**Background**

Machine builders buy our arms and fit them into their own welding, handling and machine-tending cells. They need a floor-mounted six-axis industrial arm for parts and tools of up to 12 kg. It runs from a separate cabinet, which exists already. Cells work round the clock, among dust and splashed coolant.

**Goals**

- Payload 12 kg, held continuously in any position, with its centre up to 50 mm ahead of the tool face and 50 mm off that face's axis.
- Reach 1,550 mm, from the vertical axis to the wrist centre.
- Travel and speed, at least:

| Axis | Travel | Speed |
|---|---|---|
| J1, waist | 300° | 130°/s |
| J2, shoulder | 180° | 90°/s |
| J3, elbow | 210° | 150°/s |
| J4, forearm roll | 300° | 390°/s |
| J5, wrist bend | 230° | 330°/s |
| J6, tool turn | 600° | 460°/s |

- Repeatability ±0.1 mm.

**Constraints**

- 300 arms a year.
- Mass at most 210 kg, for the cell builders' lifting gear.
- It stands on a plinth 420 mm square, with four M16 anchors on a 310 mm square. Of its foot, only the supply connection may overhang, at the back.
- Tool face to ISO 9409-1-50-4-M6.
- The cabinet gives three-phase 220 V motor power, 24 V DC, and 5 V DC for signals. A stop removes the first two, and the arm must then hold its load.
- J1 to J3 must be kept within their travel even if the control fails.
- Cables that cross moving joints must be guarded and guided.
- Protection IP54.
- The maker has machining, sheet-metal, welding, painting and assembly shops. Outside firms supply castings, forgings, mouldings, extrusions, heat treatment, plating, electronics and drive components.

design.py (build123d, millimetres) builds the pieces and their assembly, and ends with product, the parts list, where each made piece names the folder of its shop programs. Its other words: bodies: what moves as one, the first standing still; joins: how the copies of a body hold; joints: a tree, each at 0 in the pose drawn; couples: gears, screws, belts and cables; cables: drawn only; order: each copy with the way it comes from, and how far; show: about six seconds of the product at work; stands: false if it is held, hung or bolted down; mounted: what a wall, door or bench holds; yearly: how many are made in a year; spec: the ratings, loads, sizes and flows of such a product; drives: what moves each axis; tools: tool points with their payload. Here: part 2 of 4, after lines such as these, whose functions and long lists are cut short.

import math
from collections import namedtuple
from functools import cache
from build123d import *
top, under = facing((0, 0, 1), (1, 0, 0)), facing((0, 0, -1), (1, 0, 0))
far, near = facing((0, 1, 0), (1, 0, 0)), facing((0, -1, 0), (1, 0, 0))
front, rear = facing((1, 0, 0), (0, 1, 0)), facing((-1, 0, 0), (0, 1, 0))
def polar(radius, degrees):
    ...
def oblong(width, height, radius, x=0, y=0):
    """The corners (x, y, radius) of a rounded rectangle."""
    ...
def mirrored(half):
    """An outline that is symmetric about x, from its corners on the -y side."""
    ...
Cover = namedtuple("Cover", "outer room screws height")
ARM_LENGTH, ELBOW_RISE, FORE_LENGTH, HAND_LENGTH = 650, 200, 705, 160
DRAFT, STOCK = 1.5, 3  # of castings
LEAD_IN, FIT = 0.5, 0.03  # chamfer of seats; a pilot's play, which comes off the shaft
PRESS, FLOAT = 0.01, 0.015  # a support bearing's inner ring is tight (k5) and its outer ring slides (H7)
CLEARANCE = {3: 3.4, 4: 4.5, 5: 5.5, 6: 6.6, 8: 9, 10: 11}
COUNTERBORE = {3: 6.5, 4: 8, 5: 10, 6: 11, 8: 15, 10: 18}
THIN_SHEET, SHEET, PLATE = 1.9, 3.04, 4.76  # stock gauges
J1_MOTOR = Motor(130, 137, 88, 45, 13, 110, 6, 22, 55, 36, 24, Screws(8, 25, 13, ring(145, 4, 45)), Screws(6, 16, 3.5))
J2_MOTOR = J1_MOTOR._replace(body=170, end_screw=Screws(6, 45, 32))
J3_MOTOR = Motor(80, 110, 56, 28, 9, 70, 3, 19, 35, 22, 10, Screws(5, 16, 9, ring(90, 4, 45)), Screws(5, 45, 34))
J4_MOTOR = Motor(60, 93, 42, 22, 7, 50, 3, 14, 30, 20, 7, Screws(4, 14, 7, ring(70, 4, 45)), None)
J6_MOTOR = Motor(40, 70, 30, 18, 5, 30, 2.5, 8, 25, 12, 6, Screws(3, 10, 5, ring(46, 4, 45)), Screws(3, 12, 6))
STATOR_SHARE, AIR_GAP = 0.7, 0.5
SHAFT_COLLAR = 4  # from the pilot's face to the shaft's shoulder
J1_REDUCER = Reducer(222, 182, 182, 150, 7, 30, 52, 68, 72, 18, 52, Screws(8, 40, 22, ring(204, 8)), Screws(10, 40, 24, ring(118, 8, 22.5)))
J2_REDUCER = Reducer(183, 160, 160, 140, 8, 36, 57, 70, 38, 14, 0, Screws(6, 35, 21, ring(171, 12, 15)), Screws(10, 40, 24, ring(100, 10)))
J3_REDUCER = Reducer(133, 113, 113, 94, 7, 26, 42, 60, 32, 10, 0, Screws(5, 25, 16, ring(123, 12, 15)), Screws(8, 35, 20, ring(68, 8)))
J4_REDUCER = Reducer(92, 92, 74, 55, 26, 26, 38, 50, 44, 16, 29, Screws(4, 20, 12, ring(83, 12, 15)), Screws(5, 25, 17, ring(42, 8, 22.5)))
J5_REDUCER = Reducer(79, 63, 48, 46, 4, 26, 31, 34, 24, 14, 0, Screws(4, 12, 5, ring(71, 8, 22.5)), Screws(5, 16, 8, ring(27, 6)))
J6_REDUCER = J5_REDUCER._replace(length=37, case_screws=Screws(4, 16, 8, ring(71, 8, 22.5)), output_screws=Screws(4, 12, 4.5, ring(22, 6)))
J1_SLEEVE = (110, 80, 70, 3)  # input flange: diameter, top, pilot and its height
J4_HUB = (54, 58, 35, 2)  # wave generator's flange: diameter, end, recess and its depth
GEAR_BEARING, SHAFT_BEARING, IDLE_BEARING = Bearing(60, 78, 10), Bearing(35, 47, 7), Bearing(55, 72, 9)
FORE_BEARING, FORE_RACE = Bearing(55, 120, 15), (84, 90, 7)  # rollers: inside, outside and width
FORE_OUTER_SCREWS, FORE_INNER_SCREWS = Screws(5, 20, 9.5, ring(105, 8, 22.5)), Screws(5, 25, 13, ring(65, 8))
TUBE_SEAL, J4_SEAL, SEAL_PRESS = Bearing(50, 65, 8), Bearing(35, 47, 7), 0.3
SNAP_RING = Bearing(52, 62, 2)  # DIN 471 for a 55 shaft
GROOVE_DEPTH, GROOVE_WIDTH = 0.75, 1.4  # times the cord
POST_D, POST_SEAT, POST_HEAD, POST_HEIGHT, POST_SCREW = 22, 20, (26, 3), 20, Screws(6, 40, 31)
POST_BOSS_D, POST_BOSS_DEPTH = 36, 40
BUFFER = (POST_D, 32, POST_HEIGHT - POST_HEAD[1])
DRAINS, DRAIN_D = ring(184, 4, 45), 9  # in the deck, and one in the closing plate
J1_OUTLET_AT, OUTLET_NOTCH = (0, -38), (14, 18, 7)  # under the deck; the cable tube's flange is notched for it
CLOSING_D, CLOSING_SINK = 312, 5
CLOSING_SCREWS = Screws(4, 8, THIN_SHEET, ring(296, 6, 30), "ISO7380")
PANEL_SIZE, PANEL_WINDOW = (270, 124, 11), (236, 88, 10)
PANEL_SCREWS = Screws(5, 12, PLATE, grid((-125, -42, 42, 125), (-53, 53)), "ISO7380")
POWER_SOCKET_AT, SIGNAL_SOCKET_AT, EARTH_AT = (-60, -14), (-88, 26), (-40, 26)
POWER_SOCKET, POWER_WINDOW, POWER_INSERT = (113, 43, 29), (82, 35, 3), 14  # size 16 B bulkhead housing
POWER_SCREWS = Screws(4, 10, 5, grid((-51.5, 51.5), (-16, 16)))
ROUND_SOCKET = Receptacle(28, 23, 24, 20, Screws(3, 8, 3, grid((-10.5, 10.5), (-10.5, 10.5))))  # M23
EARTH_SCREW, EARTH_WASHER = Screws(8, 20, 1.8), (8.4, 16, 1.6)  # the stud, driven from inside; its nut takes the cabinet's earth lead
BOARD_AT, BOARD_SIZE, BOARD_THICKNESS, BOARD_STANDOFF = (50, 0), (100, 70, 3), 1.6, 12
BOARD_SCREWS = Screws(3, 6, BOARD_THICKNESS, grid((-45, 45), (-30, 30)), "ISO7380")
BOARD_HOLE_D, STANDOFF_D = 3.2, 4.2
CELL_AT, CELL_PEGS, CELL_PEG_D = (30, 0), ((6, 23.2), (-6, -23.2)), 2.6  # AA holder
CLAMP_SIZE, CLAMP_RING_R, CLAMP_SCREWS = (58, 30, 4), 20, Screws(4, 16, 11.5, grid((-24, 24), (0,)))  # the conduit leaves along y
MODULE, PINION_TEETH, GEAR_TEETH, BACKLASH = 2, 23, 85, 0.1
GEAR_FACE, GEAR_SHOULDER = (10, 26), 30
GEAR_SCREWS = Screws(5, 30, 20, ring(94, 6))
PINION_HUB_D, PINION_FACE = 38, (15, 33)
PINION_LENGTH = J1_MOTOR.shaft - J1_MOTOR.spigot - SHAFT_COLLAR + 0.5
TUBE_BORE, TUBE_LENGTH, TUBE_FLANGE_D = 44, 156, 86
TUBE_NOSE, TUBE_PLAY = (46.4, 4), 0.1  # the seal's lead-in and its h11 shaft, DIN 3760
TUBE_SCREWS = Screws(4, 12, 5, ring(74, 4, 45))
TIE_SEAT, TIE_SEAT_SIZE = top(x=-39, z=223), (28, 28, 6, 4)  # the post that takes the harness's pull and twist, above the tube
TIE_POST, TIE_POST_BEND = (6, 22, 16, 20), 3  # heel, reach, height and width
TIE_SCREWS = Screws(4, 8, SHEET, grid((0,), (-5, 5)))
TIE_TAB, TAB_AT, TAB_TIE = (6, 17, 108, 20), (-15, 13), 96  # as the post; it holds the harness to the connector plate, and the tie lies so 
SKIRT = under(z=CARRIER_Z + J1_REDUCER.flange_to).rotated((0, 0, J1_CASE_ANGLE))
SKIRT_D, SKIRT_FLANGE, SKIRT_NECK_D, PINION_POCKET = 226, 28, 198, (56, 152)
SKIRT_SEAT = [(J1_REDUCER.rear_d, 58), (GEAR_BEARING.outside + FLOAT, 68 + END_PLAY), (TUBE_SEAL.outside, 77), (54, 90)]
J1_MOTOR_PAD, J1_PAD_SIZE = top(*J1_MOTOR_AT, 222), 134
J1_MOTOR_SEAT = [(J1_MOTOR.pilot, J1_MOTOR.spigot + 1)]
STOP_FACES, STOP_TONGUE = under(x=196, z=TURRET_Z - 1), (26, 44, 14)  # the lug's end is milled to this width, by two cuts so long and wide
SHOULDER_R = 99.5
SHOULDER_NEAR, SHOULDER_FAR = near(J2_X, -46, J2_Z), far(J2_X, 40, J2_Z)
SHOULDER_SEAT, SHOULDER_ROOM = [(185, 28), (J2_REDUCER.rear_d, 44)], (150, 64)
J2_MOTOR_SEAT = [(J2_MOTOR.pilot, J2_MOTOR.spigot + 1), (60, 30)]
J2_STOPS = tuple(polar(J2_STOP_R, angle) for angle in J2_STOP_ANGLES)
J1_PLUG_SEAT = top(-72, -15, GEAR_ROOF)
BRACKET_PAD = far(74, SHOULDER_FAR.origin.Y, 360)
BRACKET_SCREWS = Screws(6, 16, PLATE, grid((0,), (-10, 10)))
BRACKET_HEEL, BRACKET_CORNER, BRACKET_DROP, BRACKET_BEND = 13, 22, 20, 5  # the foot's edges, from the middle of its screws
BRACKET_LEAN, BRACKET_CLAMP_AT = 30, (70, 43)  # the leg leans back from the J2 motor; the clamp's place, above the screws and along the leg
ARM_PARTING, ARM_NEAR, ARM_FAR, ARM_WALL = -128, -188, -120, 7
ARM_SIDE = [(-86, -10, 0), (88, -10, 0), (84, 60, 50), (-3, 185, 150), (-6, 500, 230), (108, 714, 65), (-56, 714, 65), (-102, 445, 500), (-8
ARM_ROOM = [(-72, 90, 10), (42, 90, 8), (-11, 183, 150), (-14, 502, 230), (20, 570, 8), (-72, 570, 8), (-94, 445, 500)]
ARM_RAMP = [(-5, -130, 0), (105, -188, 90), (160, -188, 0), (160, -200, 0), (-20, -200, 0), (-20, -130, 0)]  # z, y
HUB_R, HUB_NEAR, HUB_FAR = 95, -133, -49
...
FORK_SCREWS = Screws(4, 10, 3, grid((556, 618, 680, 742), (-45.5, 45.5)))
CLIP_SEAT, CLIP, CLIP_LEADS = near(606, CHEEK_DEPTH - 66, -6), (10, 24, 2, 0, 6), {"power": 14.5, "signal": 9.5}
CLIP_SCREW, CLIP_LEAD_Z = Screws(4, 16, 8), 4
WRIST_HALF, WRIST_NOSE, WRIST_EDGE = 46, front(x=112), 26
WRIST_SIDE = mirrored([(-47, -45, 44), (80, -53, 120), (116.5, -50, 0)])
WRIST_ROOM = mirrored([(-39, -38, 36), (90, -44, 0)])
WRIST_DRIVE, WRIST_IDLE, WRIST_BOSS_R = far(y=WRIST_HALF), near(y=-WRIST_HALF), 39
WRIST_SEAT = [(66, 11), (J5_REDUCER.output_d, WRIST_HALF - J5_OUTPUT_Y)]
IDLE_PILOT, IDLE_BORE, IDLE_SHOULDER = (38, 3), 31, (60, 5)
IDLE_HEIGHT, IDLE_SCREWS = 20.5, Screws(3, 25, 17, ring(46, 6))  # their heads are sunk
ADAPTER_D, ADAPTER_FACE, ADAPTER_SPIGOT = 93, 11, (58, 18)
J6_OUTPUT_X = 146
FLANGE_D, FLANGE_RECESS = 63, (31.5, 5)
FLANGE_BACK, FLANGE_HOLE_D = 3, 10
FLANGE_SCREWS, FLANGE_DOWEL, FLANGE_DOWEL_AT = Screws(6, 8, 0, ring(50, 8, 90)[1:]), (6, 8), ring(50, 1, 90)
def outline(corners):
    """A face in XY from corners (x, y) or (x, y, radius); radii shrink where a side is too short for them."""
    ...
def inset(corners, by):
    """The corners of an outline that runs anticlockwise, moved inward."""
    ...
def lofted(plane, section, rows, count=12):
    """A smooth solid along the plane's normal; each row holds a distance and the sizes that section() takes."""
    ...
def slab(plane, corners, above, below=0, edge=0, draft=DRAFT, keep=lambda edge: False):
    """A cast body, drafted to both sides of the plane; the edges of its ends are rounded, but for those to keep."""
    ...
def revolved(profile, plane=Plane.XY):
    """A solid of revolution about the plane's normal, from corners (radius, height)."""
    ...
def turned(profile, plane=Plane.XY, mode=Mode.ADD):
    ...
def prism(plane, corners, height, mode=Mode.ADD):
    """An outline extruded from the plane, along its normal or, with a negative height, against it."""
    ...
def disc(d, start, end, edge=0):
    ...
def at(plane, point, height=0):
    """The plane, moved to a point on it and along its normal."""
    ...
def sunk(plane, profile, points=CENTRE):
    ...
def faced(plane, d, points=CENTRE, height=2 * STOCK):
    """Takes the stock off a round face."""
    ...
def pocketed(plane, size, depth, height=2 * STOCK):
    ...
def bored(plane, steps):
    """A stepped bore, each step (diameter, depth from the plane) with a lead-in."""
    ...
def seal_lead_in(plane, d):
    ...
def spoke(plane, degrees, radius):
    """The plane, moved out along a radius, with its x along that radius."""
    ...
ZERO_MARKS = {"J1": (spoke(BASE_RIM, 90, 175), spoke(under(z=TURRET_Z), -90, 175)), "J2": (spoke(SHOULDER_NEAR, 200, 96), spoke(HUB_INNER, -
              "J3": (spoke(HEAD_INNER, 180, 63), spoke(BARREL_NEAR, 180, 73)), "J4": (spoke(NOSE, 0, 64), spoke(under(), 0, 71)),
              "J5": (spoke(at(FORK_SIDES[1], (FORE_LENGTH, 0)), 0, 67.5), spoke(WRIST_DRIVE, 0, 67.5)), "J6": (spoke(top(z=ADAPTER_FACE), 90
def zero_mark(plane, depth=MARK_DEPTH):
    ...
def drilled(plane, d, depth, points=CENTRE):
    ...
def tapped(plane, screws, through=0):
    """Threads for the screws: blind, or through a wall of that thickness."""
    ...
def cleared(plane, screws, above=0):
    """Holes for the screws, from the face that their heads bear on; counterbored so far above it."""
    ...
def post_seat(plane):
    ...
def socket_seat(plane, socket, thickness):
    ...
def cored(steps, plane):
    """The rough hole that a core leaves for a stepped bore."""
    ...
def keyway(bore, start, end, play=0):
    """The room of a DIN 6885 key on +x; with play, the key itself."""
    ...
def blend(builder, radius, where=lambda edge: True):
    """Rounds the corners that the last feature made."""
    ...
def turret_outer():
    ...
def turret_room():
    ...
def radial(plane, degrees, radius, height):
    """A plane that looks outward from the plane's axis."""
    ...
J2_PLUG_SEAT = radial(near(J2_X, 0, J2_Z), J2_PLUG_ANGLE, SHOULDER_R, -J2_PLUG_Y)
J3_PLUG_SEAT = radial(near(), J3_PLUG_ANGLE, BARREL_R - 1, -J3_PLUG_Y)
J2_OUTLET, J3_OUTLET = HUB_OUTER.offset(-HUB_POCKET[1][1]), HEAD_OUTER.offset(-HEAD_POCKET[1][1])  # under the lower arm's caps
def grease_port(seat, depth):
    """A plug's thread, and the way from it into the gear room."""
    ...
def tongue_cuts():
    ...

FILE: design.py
def make_turret():
    with BuildPart() as turret:
        add(turret_outer())
        add(turret_room(), mode=Mode.SUBTRACT)
        faced(SKIRT, SKIRT_D + 4, height=STOCK + 1)
        bored(SKIRT, SKIRT_SEAT)
        seal_lead_in(SKIRT, J1_REDUCER.rear_d)
        for cut in tongue_cuts():
            pocketed(STOP_FACES, cut, 0, 22)
        tapped(SKIRT, J1_REDUCER.case_screws)
        pocketed(J1_MOTOR_PAD, (J1_PAD_SIZE + 4, J1_PAD_SIZE + 4, 10), 0)
        bored(J1_MOTOR_PAD, J1_MOTOR_SEAT)
        tapped(J1_MOTOR_PAD, J1_MOTOR.screws)
        pocketed(TIE_SEAT, TIE_SEAT_SIZE, 0)
        tapped(TIE_SEAT, TIE_SCREWS)
        faced(SHOULDER_NEAR, 2 * SHOULDER_R + 4)
        bored(SHOULDER_NEAR, SHOULDER_SEAT)
        seal_lead_in(SHOULDER_NEAR.offset(-SHOULDER_SEAT[0][1]), J2_REDUCER.rear_d)
        tapped(SHOULDER_NEAR.offset(-SHOULDER_SEAT[0][1]), J2_REDUCER.case_screws)
        for point in J2_STOPS:
            post_seat(at(SHOULDER_NEAR, point))
        faced(SHOULDER_FAR, 2 * SHOULDER_R + 4)
        bored(SHOULDER_FAR, J2_MOTOR_SEAT)
        tapped(SHOULDER_FAR, J2_MOTOR.screws)
        pocketed(BRACKET_PAD, (32, 52, 10), 0)
        tapped(BRACKET_PAD, BRACKET_SCREWS)
        grease_port(J1_PLUG_SEAT, 16)
        grease_port(J2_PLUG_SEAT, 28)
        zero_mark(ZERO_MARKS["J1"][1])
        zero_mark(ZERO_MARKS["J2"][0])
    return turret.part


def web_section(rear_x, front_x, far_y, lean, wall=0):
    y, radius = ARM_PARTING - 2 - 2 * wall, min(14 - wall, (far_y - ARM_PARTING) / 2)
    return [(rear_x + wall, y, 0), (front_x - 1.5 * wall, y, 0), (front_x - lean - wall, far_y - wall, radius), (rear_x + wall + (far_y - ARM_PARTING) / 15, far_y - wall, radius)]


def scoop(grow=0):
    sections = [near(y=HUB_NEAR + grow) * outline(inset(SCOOP_FLOOR, -grow)), near(y=ARM_NEAR - 2) * outline(inset(SCOOP_MOUTH, -grow))]
    return Solid.make_loft([face.outer_wire() for face in sections], ruled=True)


def dimple(grow=0):
    """The hollow under the head, which fades out down the arm."""
    slope = math.degrees(math.atan2(DIMPLE_DEPTH + 1, DIMPLE[0][1] - DIMPLE[2][1]))
    floor = near(0, ARM_NEAR - 1 + grow, DIMPLE[2][1]).rotated((-slope, 0, 0))
    return slab(floor, inset([(x, z - DIMPLE[2][1], r) for x, z, r in reversed(DIMPLE)], 4 - grow), 14 + grow, draft=-25)


def window_seats():
    return [at(CLAMP_PAD, (0, side * WINDOW_SPACING / 2)) for side in (1, -1)]


@cache
def arm_outer():
    parting = near(y=ARM_PARTING)
    with BuildPart() as arm:
        add(slab(parting, ARM_SIDE, ARM_PARTING - ARM_NEAR))
        prism(Plane((-150, 0, 0), x_dir=(0, 0, 1), z_dir=(-1, 0, 0)), ARM_RAMP, -300, Mode.SUBTRACT)
        fillet(arm.edges().filter_by(lambda e: e.bounding_box().max.Y < ARM_PARTING - 1 and e.center().Z > 0 and e.bounding_box().size.Z > 0.5), 6)
        add(slab(far(y=ARM_PARTING), [(x, -z, r) for x, z, r in ARM_SIDE], ARM_FAR - ARM_PARTING, edge=6))
        add(scoop(), mode=Mode.SUBTRACT)
        add(dimple(), mode=Mode.SUBTRACT)
        add(lofted(Plane.XY, web_section, ROOT_WEB, 9))
        hub_far = HUB_FAR + STOCK
        turned([(0, HUB_NEAR), (HUB_R - 0.2, HUB_NEAR, 4.5), (HUB_R, ARM_PARTING), (HUB_R - 2.5, hub_far), (0, hub_far)], far())
        add(slab(far(y=ARM_PARTING + 4), [(x, -z, r) for x, z, r in ARM_LUG], HUB_FAR - 1 - ARM_PARTING - 4, edge=3))
        turned([(0, -4), (64, -4), (63.5, STOCK), (0, STOCK)], HEAD_INNER)
        turned([(0, -4), (POST_BOSS_D / 2 + 0.5, -4), (POST_BOSS_D / 2, STOCK), (0, STOCK)], at(HEAD_INNER, J3_STOP))
        add(slab(CLAMP_PAD.offset(-5), oblong(*CLAMP_PAD_SIZE), 5 + STOCK, draft=3))
        for seat in CORE_SEATS:
            turned([(0, -9), (CORE_BOSS_D / 2 + 0.5, -9), (CORE_BOSS_D / 2, STOCK), (0, STOCK)], seat)
        add(slab(PAD.offset(-3), oblong(PAD_SIZE[0] - 6, 132, 10, 0, -14), 3 + STOCK, draft=3))
        add(slab(near(y=ARM_NEAR + 1), oblong(*ARM_PIP), 1 + ARM_PIP_HEIGHT, edge=1.5, draft=8))
    return arm.part


@cache
def arm_room():
    with BuildPart() as room:
        prism(near(y=ARM_FAR - ARM_WALL), ARM_ROOM, ARM_FAR - ARM_NEAR - 2 * ARM_WALL)
        fillet(room.edges().filter_by(Plane.XZ), 4)
        add(lofted(Plane.XY, lambda *sizes: web_section(*sizes, wall=ARM_WALL), [(95, *ROOT_WEB[1][1:]), *ROOT_WEB[2:4]], 5))
        add([scoop(ARM_WALL), dimple(ARM_WALL), revolved(disc(2 * HUB_R, -200, 0), far())], mode=Mode.SUBTRACT)
        turned(disc(POST_BOSS_D, 0, -POST_BOSS_DEPTH, 12), at(HEAD_INNER, J3_STOP), Mode.SUBTRACT)
        for point in PAD_SCREWS.points + PAD_TOP_SCREWS.points:
            turned(disc(12, 0, -16, 3), at(PAD, point), Mode.SUBTRACT)
        turned(disc(16, 0, -28, 5), at(PAD, ARM_EARTH_AT), Mode.SUBTRACT)
        prism(PAD.offset(-15), oblong(*PAD_WINDOW), 15 + 2 * STOCK)
        for seat in window_seats():
            prism(seat.offset(-15), oblong(*CORE_WINDOW), 15 + 2 * STOCK)
        for seat in CORE_SEATS:
            turned(disc(CORE_HOLE_D, -22, 2 * STOCK), seat)
    return room.part


def make_lower_arm():
    with BuildPart() as arm:
        add(arm_outer())
        add(arm_room(), mode=Mode.SUBTRACT)
        faced(HUB_INNER, 2 * HUB_R + 4)
        bored(HUB_INNER, HUB_SEAT)
        bored(HUB_OUTER, HUB_POCKET)
        cleared(HUB_OUTER.offset(-HUB_POCKET[1][1]), J2_REDUCER.output_screws)
        tapped(HUB_OUTER.offset(-PLATE), SHOULDER_CAP_SCREWS)
        faced(HEAD_INNER, 134)
        bored(HEAD_INNER, HEAD_SEAT)
        post_seat(at(HEAD_INNER, J3_STOP))
        bored(HEAD_OUTER, HEAD_POCKET)
        cleared(HEAD_OUTER.offset(-HEAD_POCKET[1][1]), J3_REDUCER.output_screws)
        tapped(HEAD_OUTER.offset(-PLATE), HEAD_CAP_SCREWS)
        pocketed(PAD, (PAD_SIZE[0] + 4, 142, 10, 0, -14), 0)
        tapped(PAD, PAD_SCREWS)
        tapped(PAD, PAD_TOP_SCREWS)
        tapped(at(PAD, ARM_EARTH_AT), ARM_EARTH_SCREW)
        pocketed(CLAMP_PAD, (CLAMP_PAD_SIZE[0] + 6, CLAMP_PAD_SIZE[1] + 6, 10), 0)
        tapped(CLAMP_PAD, CLAMP_PLATE_SCREWS, through=12)
        for seat in CORE_SEATS:
            faced(seat, CORE_BOSS_D + 4)
            bored(seat, [CORE_PLUG[:2]])
        grease_port(J2_OUTLET, J2_REDUCER.output_screws.grip)
        grease_port(J3_OUTLET, J3_REDUCER.output_screws.grip)
        zero_mark(ZERO_MARKS["J2"][1])
        zero_mark(ZERO_MARKS["J3"][0])
    return arm.part


def lug_side(start, end):
    return [(*polar(BARREL_R - 8, start), 0), (*polar(J3_LUG_R, start), 4), (*polar(J3_LUG_R, end), 4), (*polar(BARREL_R - 8, end), 0)]


@cache
def elbow_outer():
    near_y, far_y, nose_x = STOCK - BARREL_NEAR.origin.Y, BARREL_FAR.origin.Y + STOCK, NOSE.origin.X + STOCK
    with BuildPart() as elbow:
        add(slab(near(), ELBOW_SIDE, ELBOW_HALF, ELBOW_HALF, edge=12, keep=lambda e: e.center().X < 5 or e.center().Z < 20 or (e.center().X > 110 and 160 < e.center().Z < 196)))
        turned([(0, near_y), (BARREL_R - 2.5, near_y), (BARREL_R, 0), (BARREL_END_R, -far_y), (0, -far_y)], near())
        turned([(0, NOSE_FROM - 6), (NOSE_R - 10, NOSE_FROM - 4), (NOSE_R, NOSE_FROM + 2, 8), (NOSE_R, nose_x), (0, nose_x + 8)], front(z=ELBOW_RISE))
        for pad in TOP_PADS:
            add(slab(near(), pad, TOP_PAD_HALF, TOP_PAD_HALF, edge=3))
        add(slab(near(y=-70), lug_side(*J3_LUGS[0]), 45, edge=2))
        add(slab(near(), lug_side(*J3_LUGS[1]), 115, edge=2, draft=1.1))
        for pad in SIDE_PADS:
            add(slab(pad.offset(-12), oblong(*SIDE_COVER_SIZE), 12 + STOCK, draft=2))
    return elbow.part


def motor_window():
    return oblong(MOTOR_WINDOW[1], MOTOR_WINDOW[0], MOTOR_WINDOW[2], 0, J4_CENTRES)


@cache
def elbow_room():
    inner = ELBOW_HALF - ELBOW_WALL
    floor, mouth_r, wide_r = J3_MOTOR_PAD.origin.Y, BARREL_MOUTH_D / 2, BARREL_R - ELBOW_WALL - 3
    with BuildPart() as room:
        prism(near(y=inner), ELBOW_ROOM, 2 * inner)
        fillet(room.edges().filter_by(Plane.XZ).filter_by(lambda e: e.center().Z > 45 and not (e.center().X > 108 and 135 < e.center().Z < 196)), 5)
        turned(disc(NOSE_BOSS_D, NOSE_BOSS_X, NOSE.origin.X), front(z=ELBOW_RISE), Mode.SUBTRACT)
        turned(disc(2 * BARREL_R - 10, floor - 1, -80), far(), Mode.SUBTRACT)
        turned(disc(2 * BARREL_END_R + 4, BARREL_FAR.origin.Y - 16, 80), far(), Mode.SUBTRACT)
        for point in SIDE_SCREWS.points:
            for pad in SIDE_PADS:
                turned(disc(13, 0, -16, 3), at(pad, point), Mode.SUBTRACT)
        for point in REAR_SCREWS.points:
            turned(disc(13, 0, -17, 3), at(ELBOW_BACK, point), Mode.SUBTRACT)
        turned([(0, floor + STOCK), (mouth_r - 2, floor + STOCK), (mouth_r, floor - 2), (wide_r, floor - 2, 5), (wide_r, 0), (wide_r - 5, 36, 10), (mouth_r, 44), (mouth_r, 70), (0, 70)], far())
        add(cored([*BARREL_SEAT, (BARREL_ROOM[0] + 2 * STOCK, BARREL_ROOM[1] + STOCK), (J3_MOTOR_SEAT[1][0], 90)], BARREL_NEAR))
        add(cored([*NOSE_SEAT[:2], (J4_REDUCER.rear_d, 70)], NOSE))
        turned([(0, NOSE_FROM - 4), (NOSE_R - 18, NOSE_FROM - 2), (NOSE_R - 15, NOSE_BOSS_X, 4), (0, NOSE_BOSS_X)], front(z=ELBOW_RISE))
        for pad in SIDE_PADS:
            prism(pad.offset(-20), oblong(*SIDE_WINDOW), 20 + 2 * STOCK)
        prism(ELBOW_BACK.offset(-16), motor_window(), 24)
        prism(ELBOW_BACK.offset(-16), oblong(20, 18, 4, 30, J4_CENTRES), 24)
    return room.part


def j4_plate_plane():
    return Plane(at(ELBOW_BACK, (0, J4_CENTRES)).origin, x_dir=(0, 0, 1), z_dir=ELBOW_BACK.z_dir)

def make_elbow_housing():
    with BuildPart() as elbow:
        add(elbow_outer())
        add(elbow_room(), mode=Mode.SUBTRACT)
        faced(BARREL_NEAR, 2 * BARREL_R + 4)
        bored(BARREL_NEAR, BARREL_SEAT)
        seal_lead_in(BARREL_NEAR.offset(-BARREL_SEAT[0][1]), J3_REDUCER.rear_d)
        tapped(BARREL_NEAR.offset(-BARREL_SEAT[0][1]), J3_REDUCER.case_screws)
        faced(BARREL_FAR, 2 * BARREL_R)
        tapped(BARREL_FAR, CAP_SCREWS)
        faced(J3_MOTOR_PAD, BARREL_MOUTH_D - 1)
        bored(J3_MOTOR_PAD, J3_MOTOR_SEAT)
        tapped(J3_MOTOR_PAD, J3_MOTOR.screws)
        faced(NOSE, 2 * NOSE_R + 4, height=12)
        bored(NOSE, NOSE_SEAT)
        tapped(NOSE.offset(-NOSE_SEAT[0][1]), FORE_OUTER_SCREWS)
        seal_lead_in(NOSE.offset(-NOSE_SEAT[1][1]), J4_REDUCER.rear_d)
        tapped(NOSE.offset(-NOSE_SEAT[1][1]), J4_REDUCER.case_screws)
        pocketed(ELBOW_BACK, BACK_FACE, 0, 26)
        bored(ELBOW_BACK, BACK_SEAT)
        drilled(ELBOW_BACK, LEAD_HOLE_D, 12, (LEAD_HOLE_AT,))
        tapped(ELBOW_BACK, REAR_SCREWS)
        tapped(j4_plate_plane(), PLATE_SCREWS, through=13)
        for pad in SIDE_PADS:
            pocketed(pad, (SIDE_COVER_SIZE[0] + 3, SIDE_COVER_SIZE[1] + 3, 10), 0)
            tapped(pad, SIDE_SCREWS)
        grease_port(J3_PLUG_SEAT, 30)
        zero_mark(ZERO_MARKS["J3"][1])
        zero_mark(ZERO_MARKS["J4"][0])
    return elbow.part


def fork_section(half_width, half_height, radius):
    lean = half_height * math.tan(math.radians(DRAFT))
    return mirrored([(-half_width, 0, 0), (lean - half_width, -half_height, radius), (half_width - lean, -half_height, radius), (half_width, 0, 0)])


def scallop_seats():
    """The floors of the four milled seats for the root screws."""
    return [radial(front(), angle, SCREW_SEAT_R, ROOT_X + ROOT_SCREWS.grip + SCREW_SEAT[1] / 2) for angle in range(45, 360, 90)]


@cache
def forearm_outer():
    tip = FORK[-1][2] + 1
    with BuildPart() as forearm:
        add(lofted(front(), fork_section, FORK, 24))
        prism(near(y=100), mirrored([(300, -80, 0), (700, -80, 0), (720, -tip, 0), (FORK_END - 1.5, -tip, FORK_END_R), (FORK_END, 0, 0)]), 200, Mode.INTERSECT)
        for side in (1, -1):
            gap = [Wire.make_polygon([(x, y, z) for x, y in ((start, -half), (800, -half), (800, half), (start, half))]) for z, start, half in ((0, CROTCH_X, FORK_GAP), (60 * side, CROTCH_X - 9, FORK_GAP + 1.2))]
            add(Solid.make_loft(gap, ruled=True), mode=Mode.SUBTRACT)
        turned([(0, CONE[0][1] - 2.5), *CONE, (0, CONE[-1][1])], front())
        blend(forearm, 30)
        for angle in range(45, 360, 90):
            ends = ((ROOT_X + ROOT_SCREWS.grip + 2, *SCALLOP), (SCALLOP_END[2], *SCALLOP_END[:2]))
            add(Solid.make_loft([Wire.make_circle(radius, at(front(x=x), polar(offset, angle))) for x, radius, offset in ends], ruled=True), mode=Mode.SUBTRACT)
    return forearm.part


def j5_plate_plane():
    return far(FORE_LENGTH - J5_CENTRES, FORK_SIDES[1].origin.Y - PLATE_DEPTH)


@cache
def forearm_room():
    rows = [(x, w - FORK_WALL - 2, h - FORK_WALL, max(r - 3, 6)) for x, w, h, r in FORK[1:5]]
    with BuildPart() as room:
        add(lofted(front(), fork_section, [*rows, (CROTCH_X - 14, *rows[-1][1:])], 10))
        prism(j5_plate_plane().offset(-10), oblong(110, 120, 0, 5), 40, Mode.SUBTRACT)
        for side in FORK_SIDES:
            for point in FORK_SCREWS.points[:2]:
                turned(disc(12, 0, -15, 3), at(side, point), Mode.SUBTRACT)
        turned([(0, CONE_ROOM[0][1]), *CONE_ROOM, (0, CONE_ROOM[-1][1])], front())
        prism(FORK_SIDES[0].offset(-20), oblong(*FORK_WINDOW), 20 + 2 * STOCK)
        prism(j5_plate_plane().offset(-14), oblong(MOTOR_WINDOW[0] + 4, *MOTOR_WINDOW[1:], -3), 32 + 2 * STOCK)
    return room.part


def make_forearm():
    near_floor, far_floor = (at(side, (FORE_LENGTH, 0), -CHEEK_DEPTH) for side in FORK_SIDES)
    with BuildPart() as forearm:
        add(forearm_outer())
        add(forearm_room(), mode=Mode.SUBTRACT)
        for plane in (ROOT, *FORK_SIDES):
            split(bisect_by=plane, keep=Keep.BOTTOM)
        bored(ROOT, [RING_SPIGOT])
        for seat in scallop_seats():
            pocketed(seat, (SCREW_SEAT[1], SCREW_SEAT[0], SCREW_SEAT[1] / 2), 0, 25)
        cleared(front(x=ROOT_X + ROOT_SCREWS.grip), ROOT_SCREWS)
        drilled(ROOT, ROOT_DOWEL[0], ROOT_DOWEL[1] / 2 + 1, [(x, -y) for x, y in ROOT_DOWEL_AT])
        for side in FORK_SIDES:
            pocketed(side, CHEEK_POCKET, CHEEK_DEPTH)
            tapped(side, FORK_SCREWS)
        bored(near_floor, IDLE_SEAT)
        bored(far_floor, [(J5_REDUCER.body_d, 14)])
        tapped(far_floor, J5_REDUCER.case_screws, through=12)
        tapped(at(far_floor, (ADJUSTER_X - FORE_LENGTH, 0)), ADJUSTER_SCREWS, through=12)
        pocketed(FORK_SIDES[1], PLATE_POCKET, PLATE_DEPTH)
        tapped(j5_plate_plane(), PLATE_SCREWS, through=12)
        tapped(CLIP_SEAT, CLIP_SCREW, through=12)
        zero_mark(ZERO_MARKS["J5"][0], FORK_SIDES[1].origin.Y - FORK_GAP + 1)
    return forearm.part


@cache
def wrist_outer():
    half, boss_y = WRIST_HALF + 2, WRIST_HALF + STOCK
    with BuildPart() as wrist:
        add(slab(near(), WRIST_SIDE, half, half, edge=WRIST_EDGE, keep=lambda e: e.center().X > WRIST_NOSE.origin.X))
        turned([(0, -boss_y), (WRIST_BOSS_R, -boss_y), (WRIST_BOSS_R + 1.5, 0), (WRIST_BOSS_R, boss_y), (0, boss_y)], near())
    return wrist.part


@cache
def wrist_room():
    inner = WRIST_HALF - 7
    with BuildPart() as room:
        prism(near(y=inner), WRIST_ROOM, 2 * inner)
        fillet(room.edges().filter_by(Plane.XZ).sort_by(Axis.X)[:-2], WRIST_EDGE - 6)
        turned(disc(WRIST_SEAT[0][0] + 10, WRIST_HALF, J5_OUTPUT_Y - J5_REDUCER.output_screws.grip - 2, 4), far(), Mode.SUBTRACT)
        turned(disc(IDLE_SHOULDER[0], WRIST_HALF, WRIST_HALF - 13, 3), near(), Mode.SUBTRACT)
        turned(disc(ADAPTER_SPIGOT[0] - 2 * STOCK, 80, WRIST_NOSE.origin.X + 10), front())
        turned(disc(IDLE_PILOT[0] - 2 * STOCK, 20, WRIST_HALF + 2 * STOCK), near())
    return room.part


def wrist_inner_face():
    return near(y=J5_OUTPUT_Y - J5_REDUCER.output_screws.grip)


def make_wrist_body():
    with BuildPart() as wrist:
        add(wrist_outer())
        add(wrist_room(), mode=Mode.SUBTRACT)
        for plane in (WRIST_DRIVE, WRIST_IDLE, WRIST_NOSE):
            split(bisect_by=plane, keep=Keep.BOTTOM)
        bored(WRIST_DRIVE, WRIST_SEAT)
        bored(WRIST_IDLE, [(IDLE_PILOT[0], 15)])
        tapped(WRIST_IDLE, IDLE_SCREWS, through=15)
        faced(wrist_inner_face(), IDLE_PILOT[0] - 1)
        cleared(wrist_inner_face(), J5_REDUCER.output_screws)
        bored(WRIST_NOSE, [(ADAPTER_SPIGOT[0], 26)])
        tapped(WRIST_NOSE, J6_REDUCER.case_screws)
        zero_mark(ZERO_MARKS["J5"][1])
    return wrist.part


# Cast covers: z stands on the joint face


def shell(corners, crown, height, wall=0):
    """A lid between its outline and its crown; with a wall, the hollow under it."""
    sections = [top(z=z) * outline(inset(c, wall)) for z, c in ((-STOCK - wall / 4, corners), (height - wall, crown))]
    with BuildPart() as body:
        loft(sections, ruled=True)
        fillet(body.faces().sort_by(Axis.Z)[-1].edges(), 6 - wall)
    return body.part


def bosses(screws, height, outward=lambda x, y: (0, y, 0)):
    """Drafted columns that stay in a cover's hollow, each tied to the wall."""
    for x, y in screws.points:
        plane = Plane((x, y, height), x_dir=outward(x, y), z_dir=(0, 0, -1))
        add(slab(plane, oblong(40, COVER_BOSS, COVER_BOSS / 2 - 0.5, 20 - COVER_BOSS / 2), height + 2 * STOCK, draft=1), mode=Mode.SUBTRACT)


def lid(corners, crown, height, screws):
    with BuildPart() as room:
        add(shell(corners, crown, height, COVER_WALL))
        bosses(screws, height)
    return Cover(shell(corners, crown, height), room.part, screws, height)


def finished_cover(shapes):
    with BuildPart() as cover:
        add(shapes.outer)
        add(shapes.room, mode=Mode.SUBTRACT)
        split(bisect_by=Plane.XY)
        cleared(top(z=shapes.screws.grip), shapes.screws, shapes.height - shapes.screws.grip)
    return cover.part


@cache
def pad_cover_shapes():
    box = lid(oblong(*PAD_SIZE), oblong(*PAD_CROWN), PAD_HEIGHT, PAD_TOP_SCREWS)
    with BuildPart() as outer:
        add(box.outer)
        add(slab(top(z=-STOCK), oblong(*PAD_TONGUE), PAD_TONGUE_HEIGHT + STOCK, edge=1.5, draft=3))
    return box._replace(outer=outer.part)


def make_pad_cover():
    with BuildPart() as cover:
        add(finished_cover(pad_cover_shapes()))
        cleared(top(z=PAD_SCREWS.grip), PAD_SCREWS)
    return cover.part


@cache
def side_cover_shapes():
    return lid(oblong(*SIDE_COVER_SIZE), inset(oblong(*SIDE_COVER_SIZE), 1.5), SIDE_COVER_HEIGHT, SIDE_SCREWS)


def make_side_cover():
    return finished_cover(side_cover_shapes())


@cache
def fork_cover_shapes():
    return lid(FORK_COVER, FORK_COVER_CROWN, FORK_COVER_HEIGHT, FORK_SCREWS)


def fork_notches():
    """The screws' seats run out to the cover's edge."""
    _, length, radius = FORK_NOTCH
    return [top(x, y + math.copysign(length / 2 - radius, y), FORK_SCREWS.grip) for x, y in FORK_SCREWS.points]


def make_fork_cover():
    with BuildPart() as cover:
        add(finished_cover(fork_cover_shapes()))
        for seat in fork_notches():
            pocketed(seat, FORK_NOTCH, 0, FORK_COVER_HEIGHT)
        sunk(FORK_CEILING, disc(RELIEF_D, 0, -RELIEF_DEPTH), RELIEFS)
    return cover.part


@cache
def rear_cover_shapes():
    def section(half, low, high, radius):
        return oblong(2 * half, high - low, radius, 0, -(high + low) / 2)

    height = REAR_COVER[-1][0]
    inner = [(depth - sink, half - COVER_WALL, low + COVER_WALL, high - COVER_WALL, r - 3) for sink, (depth, half, low, high, r) in zip(REAR_COVER_SINK, REAR_COVER)]
    with BuildPart() as room:
        add(lofted(Plane.XY, section, inner))
        bosses(REAR_SCREWS, height)
    return Cover(lofted(Plane.XY, section, REAR_COVER), room.part, REAR_SCREWS, height)


def make_rear_cover():
    return finished_cover(rear_cover_shapes())


@cache
def motor_cap_shapes():
    floor = CAP_LENGTH - CAP_FLOOR
    with BuildPart() as room:
        turned([(0, -2 * STOCK), (BARREL_END_R - COVER_WALL, -2 * STOCK), (CAP_R - COVER_WALL, floor, 4), (0, floor)])
        bosses(CAP_SCREWS, floor + 1, lambda x, y: (x, y, 0))
    return Cover(revolved([(0, -STOCK), (BARREL_END_R, -STOCK), (CAP_R, CAP_LENGTH, 3), (0, CAP_LENGTH)]), room.part, CAP_SCREWS, CAP_LENGTH)


def make_motor_cap():
    with BuildPart() as cap:
        add(finished_cover(motor_cap_shapes()))
        for socket, place in CAP_SOCKETS.items():
            socket_seat(top(*place, CAP_LENGTH), socket, CAP_FLOOR + 1)
        tapped(CAP_BRACKET_SEAT, CAP_BRACKET_SCREWS, through=CAP_FLOOR + 1)
    return cap.part


# Turned pieces: each profile runs (radius, z) from the lower end of the bore outward


def chamfered(*corners):
    """A turned profile; a third value on a corner is its chamfer."""
    profile = []
    for before, corner, after in zip(corners[-1:] + corners[:-1], corners, corners[1:] + corners[:1]):
        point = Vector(*corner[:2])
        ends = [point + (Vector(*other[:2]) - point).normalized() * corner[2] for other in (before, after)] if len(corner) > 2 else [point]
        profile += [(round(p.X, 3), round(p.Y, 3)) for p in ends]
    return profile


C = LEAD_IN
GEAR_SEAT_R, SHAFT_SEAT_R, IDLE_SEAT_R = ((bearing.bore + PRESS) / 2 for bearing in (GEAR_BEARING, SHAFT_BEARING, IDLE_BEARING))
TUBE_R = (TUBE_SEAL.bore - TUBE_PLAY) / 2
TUBE_PROFILE = chamfered((TUBE_BORE / 2, -TUBE_SCREWS.grip, 1.5), (TUBE_FLANGE_D / 2, -TUBE_SCREWS.grip, C), (TUBE_FLANGE_D / 2, 0, C), (TUBE_R, 0),
                         (TUBE_R, TUBE_LENGTH - TUBE_NOSE[1]), (TUBE_NOSE[0] / 2, TUBE_LENGTH), (TUBE_BORE / 2, TUBE_LENGTH, C))
GEAR_TOP, GEAR_TIP_R, PINION_TIP_R = GEAR_SHOULDER + GEAR_BEARING.width, MODULE * (GEAR_TEETH + 2) / 2, MODULE * (PINION_TEETH + 2) / 2
GEAR_PROFILE = chamfered((J1_REDUCER.bore / 2, J1_SLEEVE[3] + C), (J1_SLEEVE[2] / 2, J1_SLEEVE[3] + C), (J1_SLEEVE[2] / 2, 0, C), (J1_SLEEVE[0] / 2, 0, C), (J1_SLEEVE[0] / 2, GEAR_FACE[0]),
                         (GEAR_TIP_R, GEAR_FACE[0]), (GEAR_TIP_R, GEAR_FACE[1]), (GEAR_BEARING.bore / 2 + 2, GEAR_FACE[1]), (GEAR_BEARING.bore / 2 + 2, GEAR_SHOULDER),
                         (GEAR_SEAT_R, GEAR_SHOULDER), (GEAR_SEAT_R, GEAR_TOP, C), (J1_REDUCER.bore / 2, GEAR_TOP, C))
PINION_PROFILE = chamfered((J1_MOTOR.shaft_d / 2, 0, C), (PINION_HUB_D / 2, 0, C), (PINION_HUB_D / 2, PINION_FACE[0]), (PINION_TIP_R, PINION_FACE[0]), (PINION_TIP_R, PINION_FACE[1]),
                           (PINION_HUB_D / 2, PINION_FACE[1]), (PINION_HUB_D / 2, PINION_LENGTH, C), (J1_MOTOR.shaft_d / 2, PINION_LENGTH, C))
POST_R, POST_SCREW_Z = (POST_D - FIT) / 2, POST_SCREW.grip - POST_SEAT
POST_PROFILE = chamfered((CLEARANCE[POST_SCREW.m] / 2, -POST_SEAT), (POST_R, -POST_SEAT, 1), (POST_R, BUFFER[2]), (POST_HEAD[0] / 2, BUFFER[2]), (POST_HEAD[0] / 2, POST_HEIGHT, 1),
                         (COUNTERBORE[POST_SCREW.m] / 2, POST_HEIGHT), (COUNTERBORE[POST_SCREW.m] / 2, POST_SCREW_Z), (CLEARANCE[POST_SCREW.m] / 2, POST_SCREW_Z))
SHAFT_FROM_X = J4_OUTPUT_X - J4_HUB[1]
SHAFT_LENGTH, SHAFT_SHOULDER = SHAFT_FROM_X - SHAFT_END_X, SHAFT_FROM_X - ELBOW_BACK.origin.X - SHAFT_BEARING.width
PULLEY_SEAT_R, PULLEY_SEAT_FROM = (J4_SHAFT_PULLEY.bore - FIT) / 2, SHAFT_SHOULDER + SHAFT_BEARING.width + 1
SHAFT_PROFILE = chamfered((SHAFT_BORE / 2, C - J4_HUB[3]), ((J4_HUB[2] - FIT) / 2, C - J4_HUB[3], C), ((J4_HUB[2] - FIT) / 2, 0), (J4_HUB[0] / 2, 0), (J4_HUB[0] / 2, SHAFT_SCREWS.grip, C),
                          (SHAFT_D / 2, SHAFT_SCREWS.grip), (SHAFT_D / 2, SHAFT_SHOULDER), (SHAFT_SEAT_R, SHAFT_SHOULDER), (SHAFT_SEAT_R, PULLEY_SEAT_FROM),
                          (PULLEY_SEAT_R, PULLEY_SEAT_FROM + 1), (PULLEY_SEAT_R, SHAFT_LENGTH, C), (SHAFT_BORE / 2, SHAFT_LENGTH))
PULLEY_OFFSET = ELBOW_BACK.origin.X - J4_PULLEY_X
SPACER_PROFILE = chamfered((SPACER_BORE / 2, 0, 0.3), (SPACER_D / 2, 0, 0.3), (SPACER_D / 2, PULLEY_OFFSET, 0.3), (SPACER_BORE / 2, PULLEY_OFFSET, 0.3))
LINER_PROFILE = chamfered((LINER_BORE / 2, -LINER_FLANGE, 1), (LINER_FLANGE_D / 2, -LINER_FLANGE, C), (LINER_FLANGE_D / 2, 0, C), (LINER_D / 2, 0), (LINER_D / 2, ROOT_X - LINER_END_X, C), (LINER_BORE / 2, ROOT_X - LINER_END_X, 1))
RING_WIDTH, RING_HUB, RING_STEP = ROOT_X - RING_FROM, J4_OUTPUT_X - RING_FROM, NOSE.origin.X - RING_FROM
RING_HUB_R, RING_STEP_R = (FORE_BEARING.bore - FIT) / 2, FORE_RACE[0] / 2 - 2
RING_TOP = RING_WIDTH + RING_SPIGOT[1] - 0.2
RING_PROFILE = chamfered((LINER_D / 2 + 0.05, RING_HUB, C), (RING_HUB_R, RING_HUB, C), (RING_HUB_R, RING_STEP), (RING_STEP_R, RING_STEP), (RING_STEP_R, 0),
                         (RING_D / 2, 0, C), (RING_D / 2, RING_WIDTH, C), ((RING_SPIGOT[0] - RING_PLAY) / 2, RING_WIDTH),
                         ((RING_SPIGOT[0] - RING_PLAY) / 2, RING_TOP, C), (LINER_FLANGE_D / 2 + 0.2, RING_TOP, C), (LINER_FLANGE_D / 2 + 0.2, RING_WIDTH), (LINER_D / 2 + 0.05, RING_WIDTH, C))
SNAP_Z = IDLE_SHOULDER[1] + IDLE_BEARING.width
IDLE_PROFILE = chamfered((IDLE_BORE / 2, -IDLE_PILOT[1], 1), ((IDLE_PILOT[0] - FIT) / 2, -IDLE_PILOT[1], C), ((IDLE_PILOT[0] - FIT) / 2, 0), (IDLE_SHOULDER[0] / 2, 0), (IDLE_SHOULDER[0] / 2, IDLE_SHOULDER[1]),
                         (IDLE_SEAT_R, IDLE_SHOULDER[1]), (IDLE_SEAT_R, IDLE_HEIGHT, C), (IDLE_BORE / 2, IDLE_HEIGHT, 1))
SNAP_GROOVE = 2.15  # DIN 471
ADAPTER_SEAT = J6_OUTPUT_X - J6_REDUCER.flange_to - WRIST_NOSE.origin.X
ADAPTER_FLOOR = J6_OUTPUT_X - J6_REDUCER.length - WRIST_NOSE.origin.X - 3
ADAPTER_PROFILE = chamfered((J6_MOTOR.pilot / 2, -ADAPTER_SPIGOT[1], C), ((ADAPTER_SPIGOT[0] - FIT) / 2, -ADAPTER_SPIGOT[1], 1), ((ADAPTER_SPIGOT[0] - FIT) / 2, 0), (ADAPTER_D / 2, 0, C), (ADAPTER_D / 2, ADAPTER_FACE, 2),
                            (J6_REDUCER.flange_d / 2 + C, ADAPTER_FACE, C), (J6_REDUCER.flange_d / 2 + C, ADAPTER_SEAT), (J6_REDUCER.rear_d / 2, ADAPTER_SEAT, C), (J6_REDUCER.rear_d / 2, ADAPTER_FLOOR), (J6_MOTOR.pilot / 2, ADAPTER_FLOOR))
FLANGE_FACE = HAND_LENGTH - J6_OUTPUT_X
FLANGE_PROFILE = chamfered((FLANGE_HOLE_D / 2, 0), (J6_REDUCER.output_d / 2, 0), (J6_REDUCER.output_d / 2, -FLANGE_BACK, C), ((FLANGE_D - FIT) / 2, -FLANGE_BACK, C), ((FLANGE_D - FIT) / 2, FLANGE_FACE, 1),
                           (FLANGE_RECESS[0] / 2, FLANGE_FACE, C), (FLANGE_RECESS[0] / 2, FLANGE_FACE - FLANGE_RECESS[1]), (FLANGE_HOLE_D / 2, FLANGE_FACE - FLANGE_RECESS[1]))


def pulley_radius(pulley):
    return pulley.teeth * BELT_PITCH / (2 * math.pi) - PITCH_LINE


def pulley_profile(pulley):
    r, bore = pulley_radius(pulley), pulley.bore / 2
    return chamfered((bore, 0, C), (r + PULLEY_LIP, 0), (r + PULLEY_LIP, PULLEY_FLANGE), (r, PULLEY_FLANGE), (r, PULLEY_WIDTH), (bore, PULLEY_WIDTH, C))


def set_screw_seat(pulley):
    return radial(Plane.XY, 180, pulley_radius(pulley), (PULLEY_WIDTH + PULLEY_FLANGE) / 2)


def involute_gear(teeth):
    """The face of a 20 degree spur gear, with a tooth on +x."""
    pitch_r, pressure = MODULE * teeth / 2, math.radians(20)
    base_r, root_r, tip_r = pitch_r * math.cos(pressure), pitch_r - 1.25 * MODULE, pitch_r + MODULE
    start_r = max(base_r, root_r)

    def half_tooth(r):
        roll = math.acos(base_r / r)
        return math.degrees((math.pi * MODULE / 2 - BACKLASH) / (2 * pitch_r) + math.tan(pressure) - pressure - math.tan(roll) + roll)

    radii = [start_r + (tip_r - start_r) * k / 4 for k in range(5)]
    root, edges = half_tooth(start_r), []
    for middle in (360 * k / teeth for k in range(teeth)):
        for side in (-1, 1):
            edges.append(Edge.make_spline([Vector(polar(r, middle + side * half_tooth(r))) for r in radii]))
            if root_r < start_r:
                edges.append(Edge.make_line(polar(root_r, middle + side * root), polar(start_r, middle + side * root)))
        edges.append(Edge.make_three_point_arc(*(polar(tip_r, middle + side * half_tooth(tip_r)) for side in (-1, 0, 1))))
        edges.append(Edge.make_three_point_arc(*(polar(root_r, middle + a) for a in (root, 180 / teeth, 360 / teeth - root))))
    return Face(Wire(edges))


def outlet_notch():
    width, length, _ = OUTLET_NOTCH
    return *OUTLET_NOTCH, J1_OUTLET_AT[0], J1_OUTLET_AT[1] - (length - width) / 2


def make_cable_tube():
    with BuildPart() as tube:
        turned(TUBE_PROFILE)
        cleared(under(z=-TUBE_SCREWS.grip), TUBE_SCREWS)
        pocketed(under(z=-TUBE_SCREWS.grip), outlet_notch(), TUBE_SCREWS.grip)
    return tube.part


def make_centre_gear():
    with BuildPart() as gear:
        turned(GEAR_PROFILE)
        extrude(top(z=-1) * involute_gear(GEAR_TEETH), GEAR_TOP + 2, dir=(0, 0, 1), mode=Mode.INTERSECT)
        cleared(top(z=GEAR_SCREWS.grip), GEAR_SCREWS, GEAR_FACE[1] - GEAR_SCREWS.grip)
    return gear.part


def make_pinion():
    with BuildPart() as pinion:
        turned(PINION_PROFILE)
        extrude(top(z=-1) * involute_gear(PINION_TEETH), PINION_LENGTH + 2, dir=(0, 0, 1), mode=Mode.INTERSECT)
        add(keyway(J1_MOTOR.shaft_d, 0, PINION_LENGTH), mode=Mode.SUBTRACT)
    return pinion.part


def make_stop_post():
    with BuildPart() as post:
        turned(POST_PROFILE)
    return post.part


def shaft_flat():
    """Where the pulley's set screw bears."""
    return radial(Plane.XY, 180, SHAFT_BEARING.bore / 2 - SHAFT_FLAT[2], SHAFT_FROM_X - J4_PULLEY_X + (PULLEY_WIDTH + PULLEY_FLANGE) / 2)


def key_seat():
    """The floor of the pulley's key."""
    return radial(Plane.XY, 0, SHAFT_BEARING.bore / 2 - SHAFT_KEY_DEPTH, SHAFT_FROM_X - J4_PULLEY_X + PULLEY_WIDTH / 2 - C)


def make_hollow_shaft():
    with BuildPart() as shaft:
        turned(SHAFT_PROFILE)
        cleared(top(z=SHAFT_SCREWS.grip), SHAFT_SCREWS)
        pocketed(shaft_flat(), (*SHAFT_FLAT[:2], 0), 0)
        pocketed(key_seat(), (*SHAFT_KEY[:2], SHAFT_KEY[1] / 2), 0)
    return shaft.part


def make_shaft_spacer():
    with BuildPart() as spacer:
        turned(SPACER_PROFILE)
    return spacer.part


def make_liner():
    with BuildPart() as liner:
        turned(LINER_PROFILE)
    return liner.part


def make_output_ring():
    with BuildPart() as output:
        turned(RING_PROFILE)
        for face, screws in ((RING_HUB, J4_REDUCER.output_screws), (RING_STEP, FORE_INNER_SCREWS)):
            cleared(top(z=face + screws.grip), screws, RING_TOP - face - screws.grip)
        zero_mark(ZERO_MARKS["J4"][1])
        tapped(top(z=RING_WIDTH), ROOT_SCREWS)
        drilled(top(z=RING_WIDTH), ROOT_DOWEL[0], ROOT_DOWEL[1] / 2, ROOT_DOWEL_AT)
        with BuildSketch():
            SlotArc(Edge.make_circle(STOP_PIN_R, start_angle=270 - STOP_GROOVE_ANGLE, end_angle=270 + STOP_GROOVE_ANGLE - 360), STOP_GROOVE[0])
        extrude(amount=STOP_GROOVE[1], mode=Mode.SUBTRACT)
    return output.part


def make_idle_ring():
    with BuildPart() as idle:
        turned(IDLE_PROFILE)
        turned([(SNAP_RING.bore / 2, SNAP_Z), (IDLE_BEARING.bore, SNAP_Z), (IDLE_BEARING.bore, SNAP_Z + SNAP_GROOVE), (SNAP_RING.bore / 2, SNAP_Z + SNAP_GROOVE)], mode=Mode.SUBTRACT)
        cleared(top(z=IDLE_SCREWS.grip), IDLE_SCREWS, IDLE_HEIGHT - IDLE_SCREWS.grip)
    return idle.part


def make_adapter():
    with BuildPart() as adapter:
        turned(ADAPTER_PROFILE)
        cleared(top(z=ADAPTER_SEAT), J6_REDUCER.case_screws._replace(grip=ADAPTER_SEAT))
        tapped(under(z=-ADAPTER_SPIGOT[1]), J6_MOTOR.screws)
        zero_mark(ZERO_MARKS["J6"][0])
    return adapter.part


def make_tool_flange():
    with BuildPart() as flange:
        turned(FLANGE_PROFILE)
        screws = J6_REDUCER.output_screws
        cleared(top(z=screws.grip), screws, FLANGE_FACE - FLANGE_RECESS[1] - screws.grip)
        tapped(top(z=FLANGE_FACE), FLANGE_SCREWS)
        drilled(top(z=FLANGE_FACE), *FLANGE_DOWEL, FLANGE_DOWEL_AT)
    return flange.part


def tooth_groove():
    """About the middle of its round bottom; it opens toward +x."""
    radius, flank = PULLEY_GROOVE / 2, math.radians(PULLEY_FLANK)
    apex = radius / math.sin(flank)
    mouth = (apex + radius) * math.tan(flank)
    return outline([(-apex, 0, radius), (radius, -mouth), (radius, mouth)])

def make_pulley(pulley):
    r = pulley_radius(pulley)
    with BuildPart() as wheel:
        turned(pulley_profile(pulley))
        with BuildSketch(top(z=PULLEY_FLANGE)):
            with PolarLocations(r - PULLEY_GROOVE_DEPTH + PULLEY_GROOVE / 2, pulley.teeth):
                add(tooth_groove())
        extrude(amount=PULLEY_WIDTH, mode=Mode.SUBTRACT)
        fillet(wheel.edges(Select.NEW).filter_by(Axis.Z), PULLEY_TIP)
        add(keyway(pulley.bore, 0, PULLEY_WIDTH), mode=Mode.SUBTRACT)
        sunk(set_screw_seat(pulley), disc(SET_SCREW.m, 1, pulley.bore / 2 - r - 1))
    return wheel.part


def make_j4_motor_pulley():
    return make_pulley(J4_MOTOR_PULLEY)


def make_j4_shaft_pulley():
    return make_pulley(J4_SHAFT_PULLEY)


def make_j5_pulley():
    return make_pulley(J5_PULLEY)


# Milled blocks, sheet pieces and the board


def jack_seat():
    return front(ADJUSTER[0] / 2, 0, ADJUSTER_HEIGHT / 2)


def make_adjuster():
    with BuildPart() as block:
        prism(Plane.XY, oblong(*ADJUSTER), ADJUSTER_HEIGHT)
        cleared(top(z=ADJUSTER_HEIGHT), ADJUSTER_SCREWS)
        tapped(jack_seat(), JACK_SCREW, through=ADJUSTER[0])
    return block.part


def round_plate(d, screws):
    with BuildPart() as plate:
        with BuildSketch():
            Circle(d / 2)
        extrude(amount=screws.grip)
        cleared(top(z=screws.grip), screws)
    return plate.part


def make_closing_plate():
    with BuildPart() as plate:
        add(round_plate(CLOSING_D, CLOSING_SCREWS))
        sunk(Plane.XY, disc(DRAIN_D, 0, THIN_SHEET))
    return plate.part


def make_shoulder_cap():
    return round_plate(SHOULDER_CAP_D, SHOULDER_CAP_SCREWS)


def make_head_cap():
    with BuildPart() as cap:
        add(round_plate(HEAD_CAP_D, HEAD_CAP_SCREWS))
        sunk(Plane.XY, disc(CAP_EYE_D, 0, PLATE), [CAP_EYE_AT])
    return cap.part


def shifted(points, by):
    return tuple((x + by[0], y + by[1]) for x, y in points)


def tab_seat():
    """On the connector plate's inner face."""
    return Plane((*TAB_AT, 0), x_dir=(0, 1, 0), z_dir=(0, 0, -1))


def make_connector_plate():
    face = top(z=PLATE)
    with BuildPart() as plate:
        prism(Plane.XY, oblong(*PANEL_SIZE), PLATE)
        prism(Plane.XY, oblong(*POWER_WINDOW, *POWER_SOCKET_AT), PLATE, Mode.SUBTRACT)
        cleared(face, PANEL_SCREWS)
        tapped(at(face, POWER_SOCKET_AT), POWER_SCREWS, through=PLATE)
        tapped(at(face, EARTH_AT), EARTH_SCREW, through=PLATE)
        socket_seat(at(face, SIGNAL_SOCKET_AT), ROUND_SOCKET, PLATE)
        tapped(tab_seat(), TIE_SCREWS, through=PLATE)
        sunk(face, disc(STANDOFF_D, 0, -PLATE), shifted(BOARD_SCREWS.points, BOARD_AT))
    return plate.part


def bent(plane, flat_from, inner, height, thickness, radius, width):
    """A strip that lies along the plane's x, and is bent up along its y."""
    outer = inner + thickness
    prism(plane.offset(-width / 2), [(flat_from, 0), (outer, 0, radius + thickness), (outer, height), (inner, height), (inner, thickness, radius), (flat_from, thickness)], width)


def angle_strip(edge, width, heel, corner, leg, lean):
    """A foot that runs from its heel along -x to its corner, and a leg that leans outward from there."""
    tip = Vector(-corner, 0) + Vector(polar(leg, 90 + lean))
    inner_tip = tip + Vector(polar(PLATE, lean))
    inner_corner = PLATE * math.tan(math.radians(90 - lean) / 2) - corner
    prism(near(y=edge), [(heel, 0), (heel, PLATE), (inner_corner, PLATE, BRACKET_BEND), (inner_tip.X, inner_tip.Y), (tip.X, tip.Y), (-corner, 0, BRACKET_BEND + PLATE)], width)


def leg_face(corner, lean):
    """The outer face of such a leg; its y runs up from the corner."""
    x, z = polar(1, 180 + lean)
    return Plane((-corner, 0, 0), x_dir=(0, -1, 0), z_dir=(x, 0, z))


def bracket_clamp_seat():
    return at(leg_face(BRACKET_CORNER, BRACKET_LEAN), BRACKET_CLAMP_AT)


def bracket_extent():
    """The cable bracket ends with its clamp: its width, and its leg's length."""
    return BRACKET_DROP + BRACKET_CLAMP_AT[0] + CLAMP_SIZE[0] / 2, BRACKET_CLAMP_AT[1] + CLAMP_SIZE[1] / 2


def make_cable_bracket():
    width, leg = bracket_extent()
    with BuildPart() as bracket:
        angle_strip(BRACKET_DROP, width, BRACKET_HEEL, BRACKET_CORNER, leg, BRACKET_LEAN)
        cleared(top(z=PLATE), BRACKET_SCREWS)
        tapped(bracket_clamp_seat(), CLAMP_SCREWS, through=PLATE)
    return bracket.part


def arm_clamp_seats():
    middle = top(*TAIL_AT, PLATE)
    return [at(spoke(middle, angle - ARM_CLAMP_TURN, 0), (0, ARM_CLAMP_SPACING / 2)) for angle in (0, 180)]


def make_clamp_plate():
    edge, (bow, span, radius) = -CLAMP_PLATE[0] / 2, CLAMP_PLATE_BOW
    with BuildPart() as plate:
        prism(Plane.XY, [*oblong(*CLAMP_PLATE), (edge, span / 2, radius), (edge - bow, 0, radius), (edge, -span / 2, radius)], PLATE)
        cleared(top(z=PLATE), CLAMP_PLATE_SCREWS)
        for clamp_seat in arm_clamp_seats():
            tapped(clamp_seat, CLAMP_SCREWS, through=PLATE)
        sunk(Plane.XY, disc(TAIL_HOLE_D, 0, PLATE), [TAIL_AT])
    return plate.part


def cap_bracket_face():
    """On its leg, level with the clamp; x runs down the leg."""
    return spoke(at(leg_face(CAP_BRACKET_CORNER, CAP_BRACKET_LEAN), (0, CAP_BRACKET_LEG)), -90, 0)


def cap_clamp_seat():
    return spoke(at(cap_bracket_face(), CAP_BRACKET_HEAD[3:]), CAP_CLAMP_TILT - 90, 0)


def cap_bracket_head(neck):
    """The head's corners, with a neck that ends so far from its middle."""
    head, (height, _, radius, *_) = oblong(*CAP_BRACKET_HEAD), CAP_BRACKET_HEAD
    return [*head[:2], *mirrored([(height / 2, -CAP_BRACKET_WIDTH / 2, radius), (neck, -CAP_BRACKET_WIDTH / 2, 0)]), *head[2:]]


def make_cap_bracket():
    with BuildPart() as bracket:
        angle_strip(CAP_BRACKET_WIDTH / 2, CAP_BRACKET_WIDTH, CAP_BRACKET_HEEL, CAP_BRACKET_CORNER, CAP_BRACKET_LEG, CAP_BRACKET_LEAN)
        prism(cap_bracket_face(), cap_bracket_head(CAP_BRACKET_LEG / 2), -PLATE)
        cleared(top(z=PLATE), CAP_BRACKET_SCREWS)
        tapped(cap_clamp_seat(), CLAMP_SCREWS, through=PLATE)
    return bracket.part


def tie_bracket(heel, reach, height, width):
    with BuildPart() as bracket:
        bent(near(), -heel, reach - SHEET, height, SHEET, TIE_POST_BEND, width)
        cleared(top(z=SHEET), TIE_SCREWS)
    return bracket.part


def make_tie_post():
    return tie_bracket(*TIE_POST)


def make_tie_tab():
    return tie_bracket(*TIE_TAB)


def make_j4_motor_plate():
    with BuildPart() as plate:
        with BuildSketch():
            RectangleRounded(*MOTOR_PLATE)
            Circle(PLATE_HOLE_D / 2, mode=Mode.SUBTRACT)
            with Locations(*PLATE_SCREWS.points):
                SlotCenterToCenter(PLATE_SLIDE, CLEARANCE[PLATE_SCREWS.m], mode=Mode.SUBTRACT)
        extrude(amount=SHEET)
        cleared(top(z=SHEET), J4_MOTOR.screws)
    return plate.part


def make_j5_motor_plate():
    with BuildPart() as plate:
        add(make_j4_motor_plate())
        width, height, inner = PLATE_LUG
        bent(near(), MOTOR_PLATE[0] / 2, inner, height, SHEET, PLATE_BEND, width)
    return plate.part


def make_encoder_board():
    with BuildPart() as board:
        prism(Plane.XY, oblong(*BOARD_SIZE), BOARD_THICKNESS)
        sunk(Plane.XY, disc(BOARD_HOLE_D, 0, BOARD_THICKNESS), BOARD_SCREWS.points)
        sunk(top(*CELL_AT), disc(CELL_PEG_D, 0, BOARD_THICKNESS), CELL_PEGS)
    return board.part


# Bought units. A motor's flange face is z = 0, its shaft points up and its sockets lie on +x


def ring_groove(plane, o_ring):
    middle, half, depth = (o_ring.bore + o_ring.cord) / 2, GROOVE_WIDTH * o_ring.cord / 2, GROOVE_DEPTH * o_ring.cord
    sunk(plane, [(middle - half, 0), (middle + half, 0), (middle + half, -depth), (middle - half, -depth)])


def in_groove(o_ring):
    """From a grooved face to the middle of its O-ring."""
    return Pos(0, 0, (0.5 - GROOVE_DEPTH) * o_ring.cord)


def shoulder_of(motor):
    return motor.spigot + SHAFT_COLLAR


def rotor_profile(motor):
    """Collar, magnet core, brake disc and code disc."""
    collar, core, stem = motor.shaft_d / 2 + 2, motor.frame / 4, motor.shaft_d / 2
    core_from, core_to = -motor.flange - 4, -STATOR_SHARE * motor.body + 5
    brake, code = -STATOR_SHARE * motor.body - 4, -motor.body - motor.cap / 2
    return [(collar, shoulder_of(motor)), (collar, core_from), (core, core_from), (core, core_to), (stem, core_to), (stem, brake), (core, brake), (core, brake - 3), (stem, brake - 3),
            (stem, code), (motor.cap_d / 3, code), (motor.cap_d / 3, code - 1.5), (0, code - 1.5)]
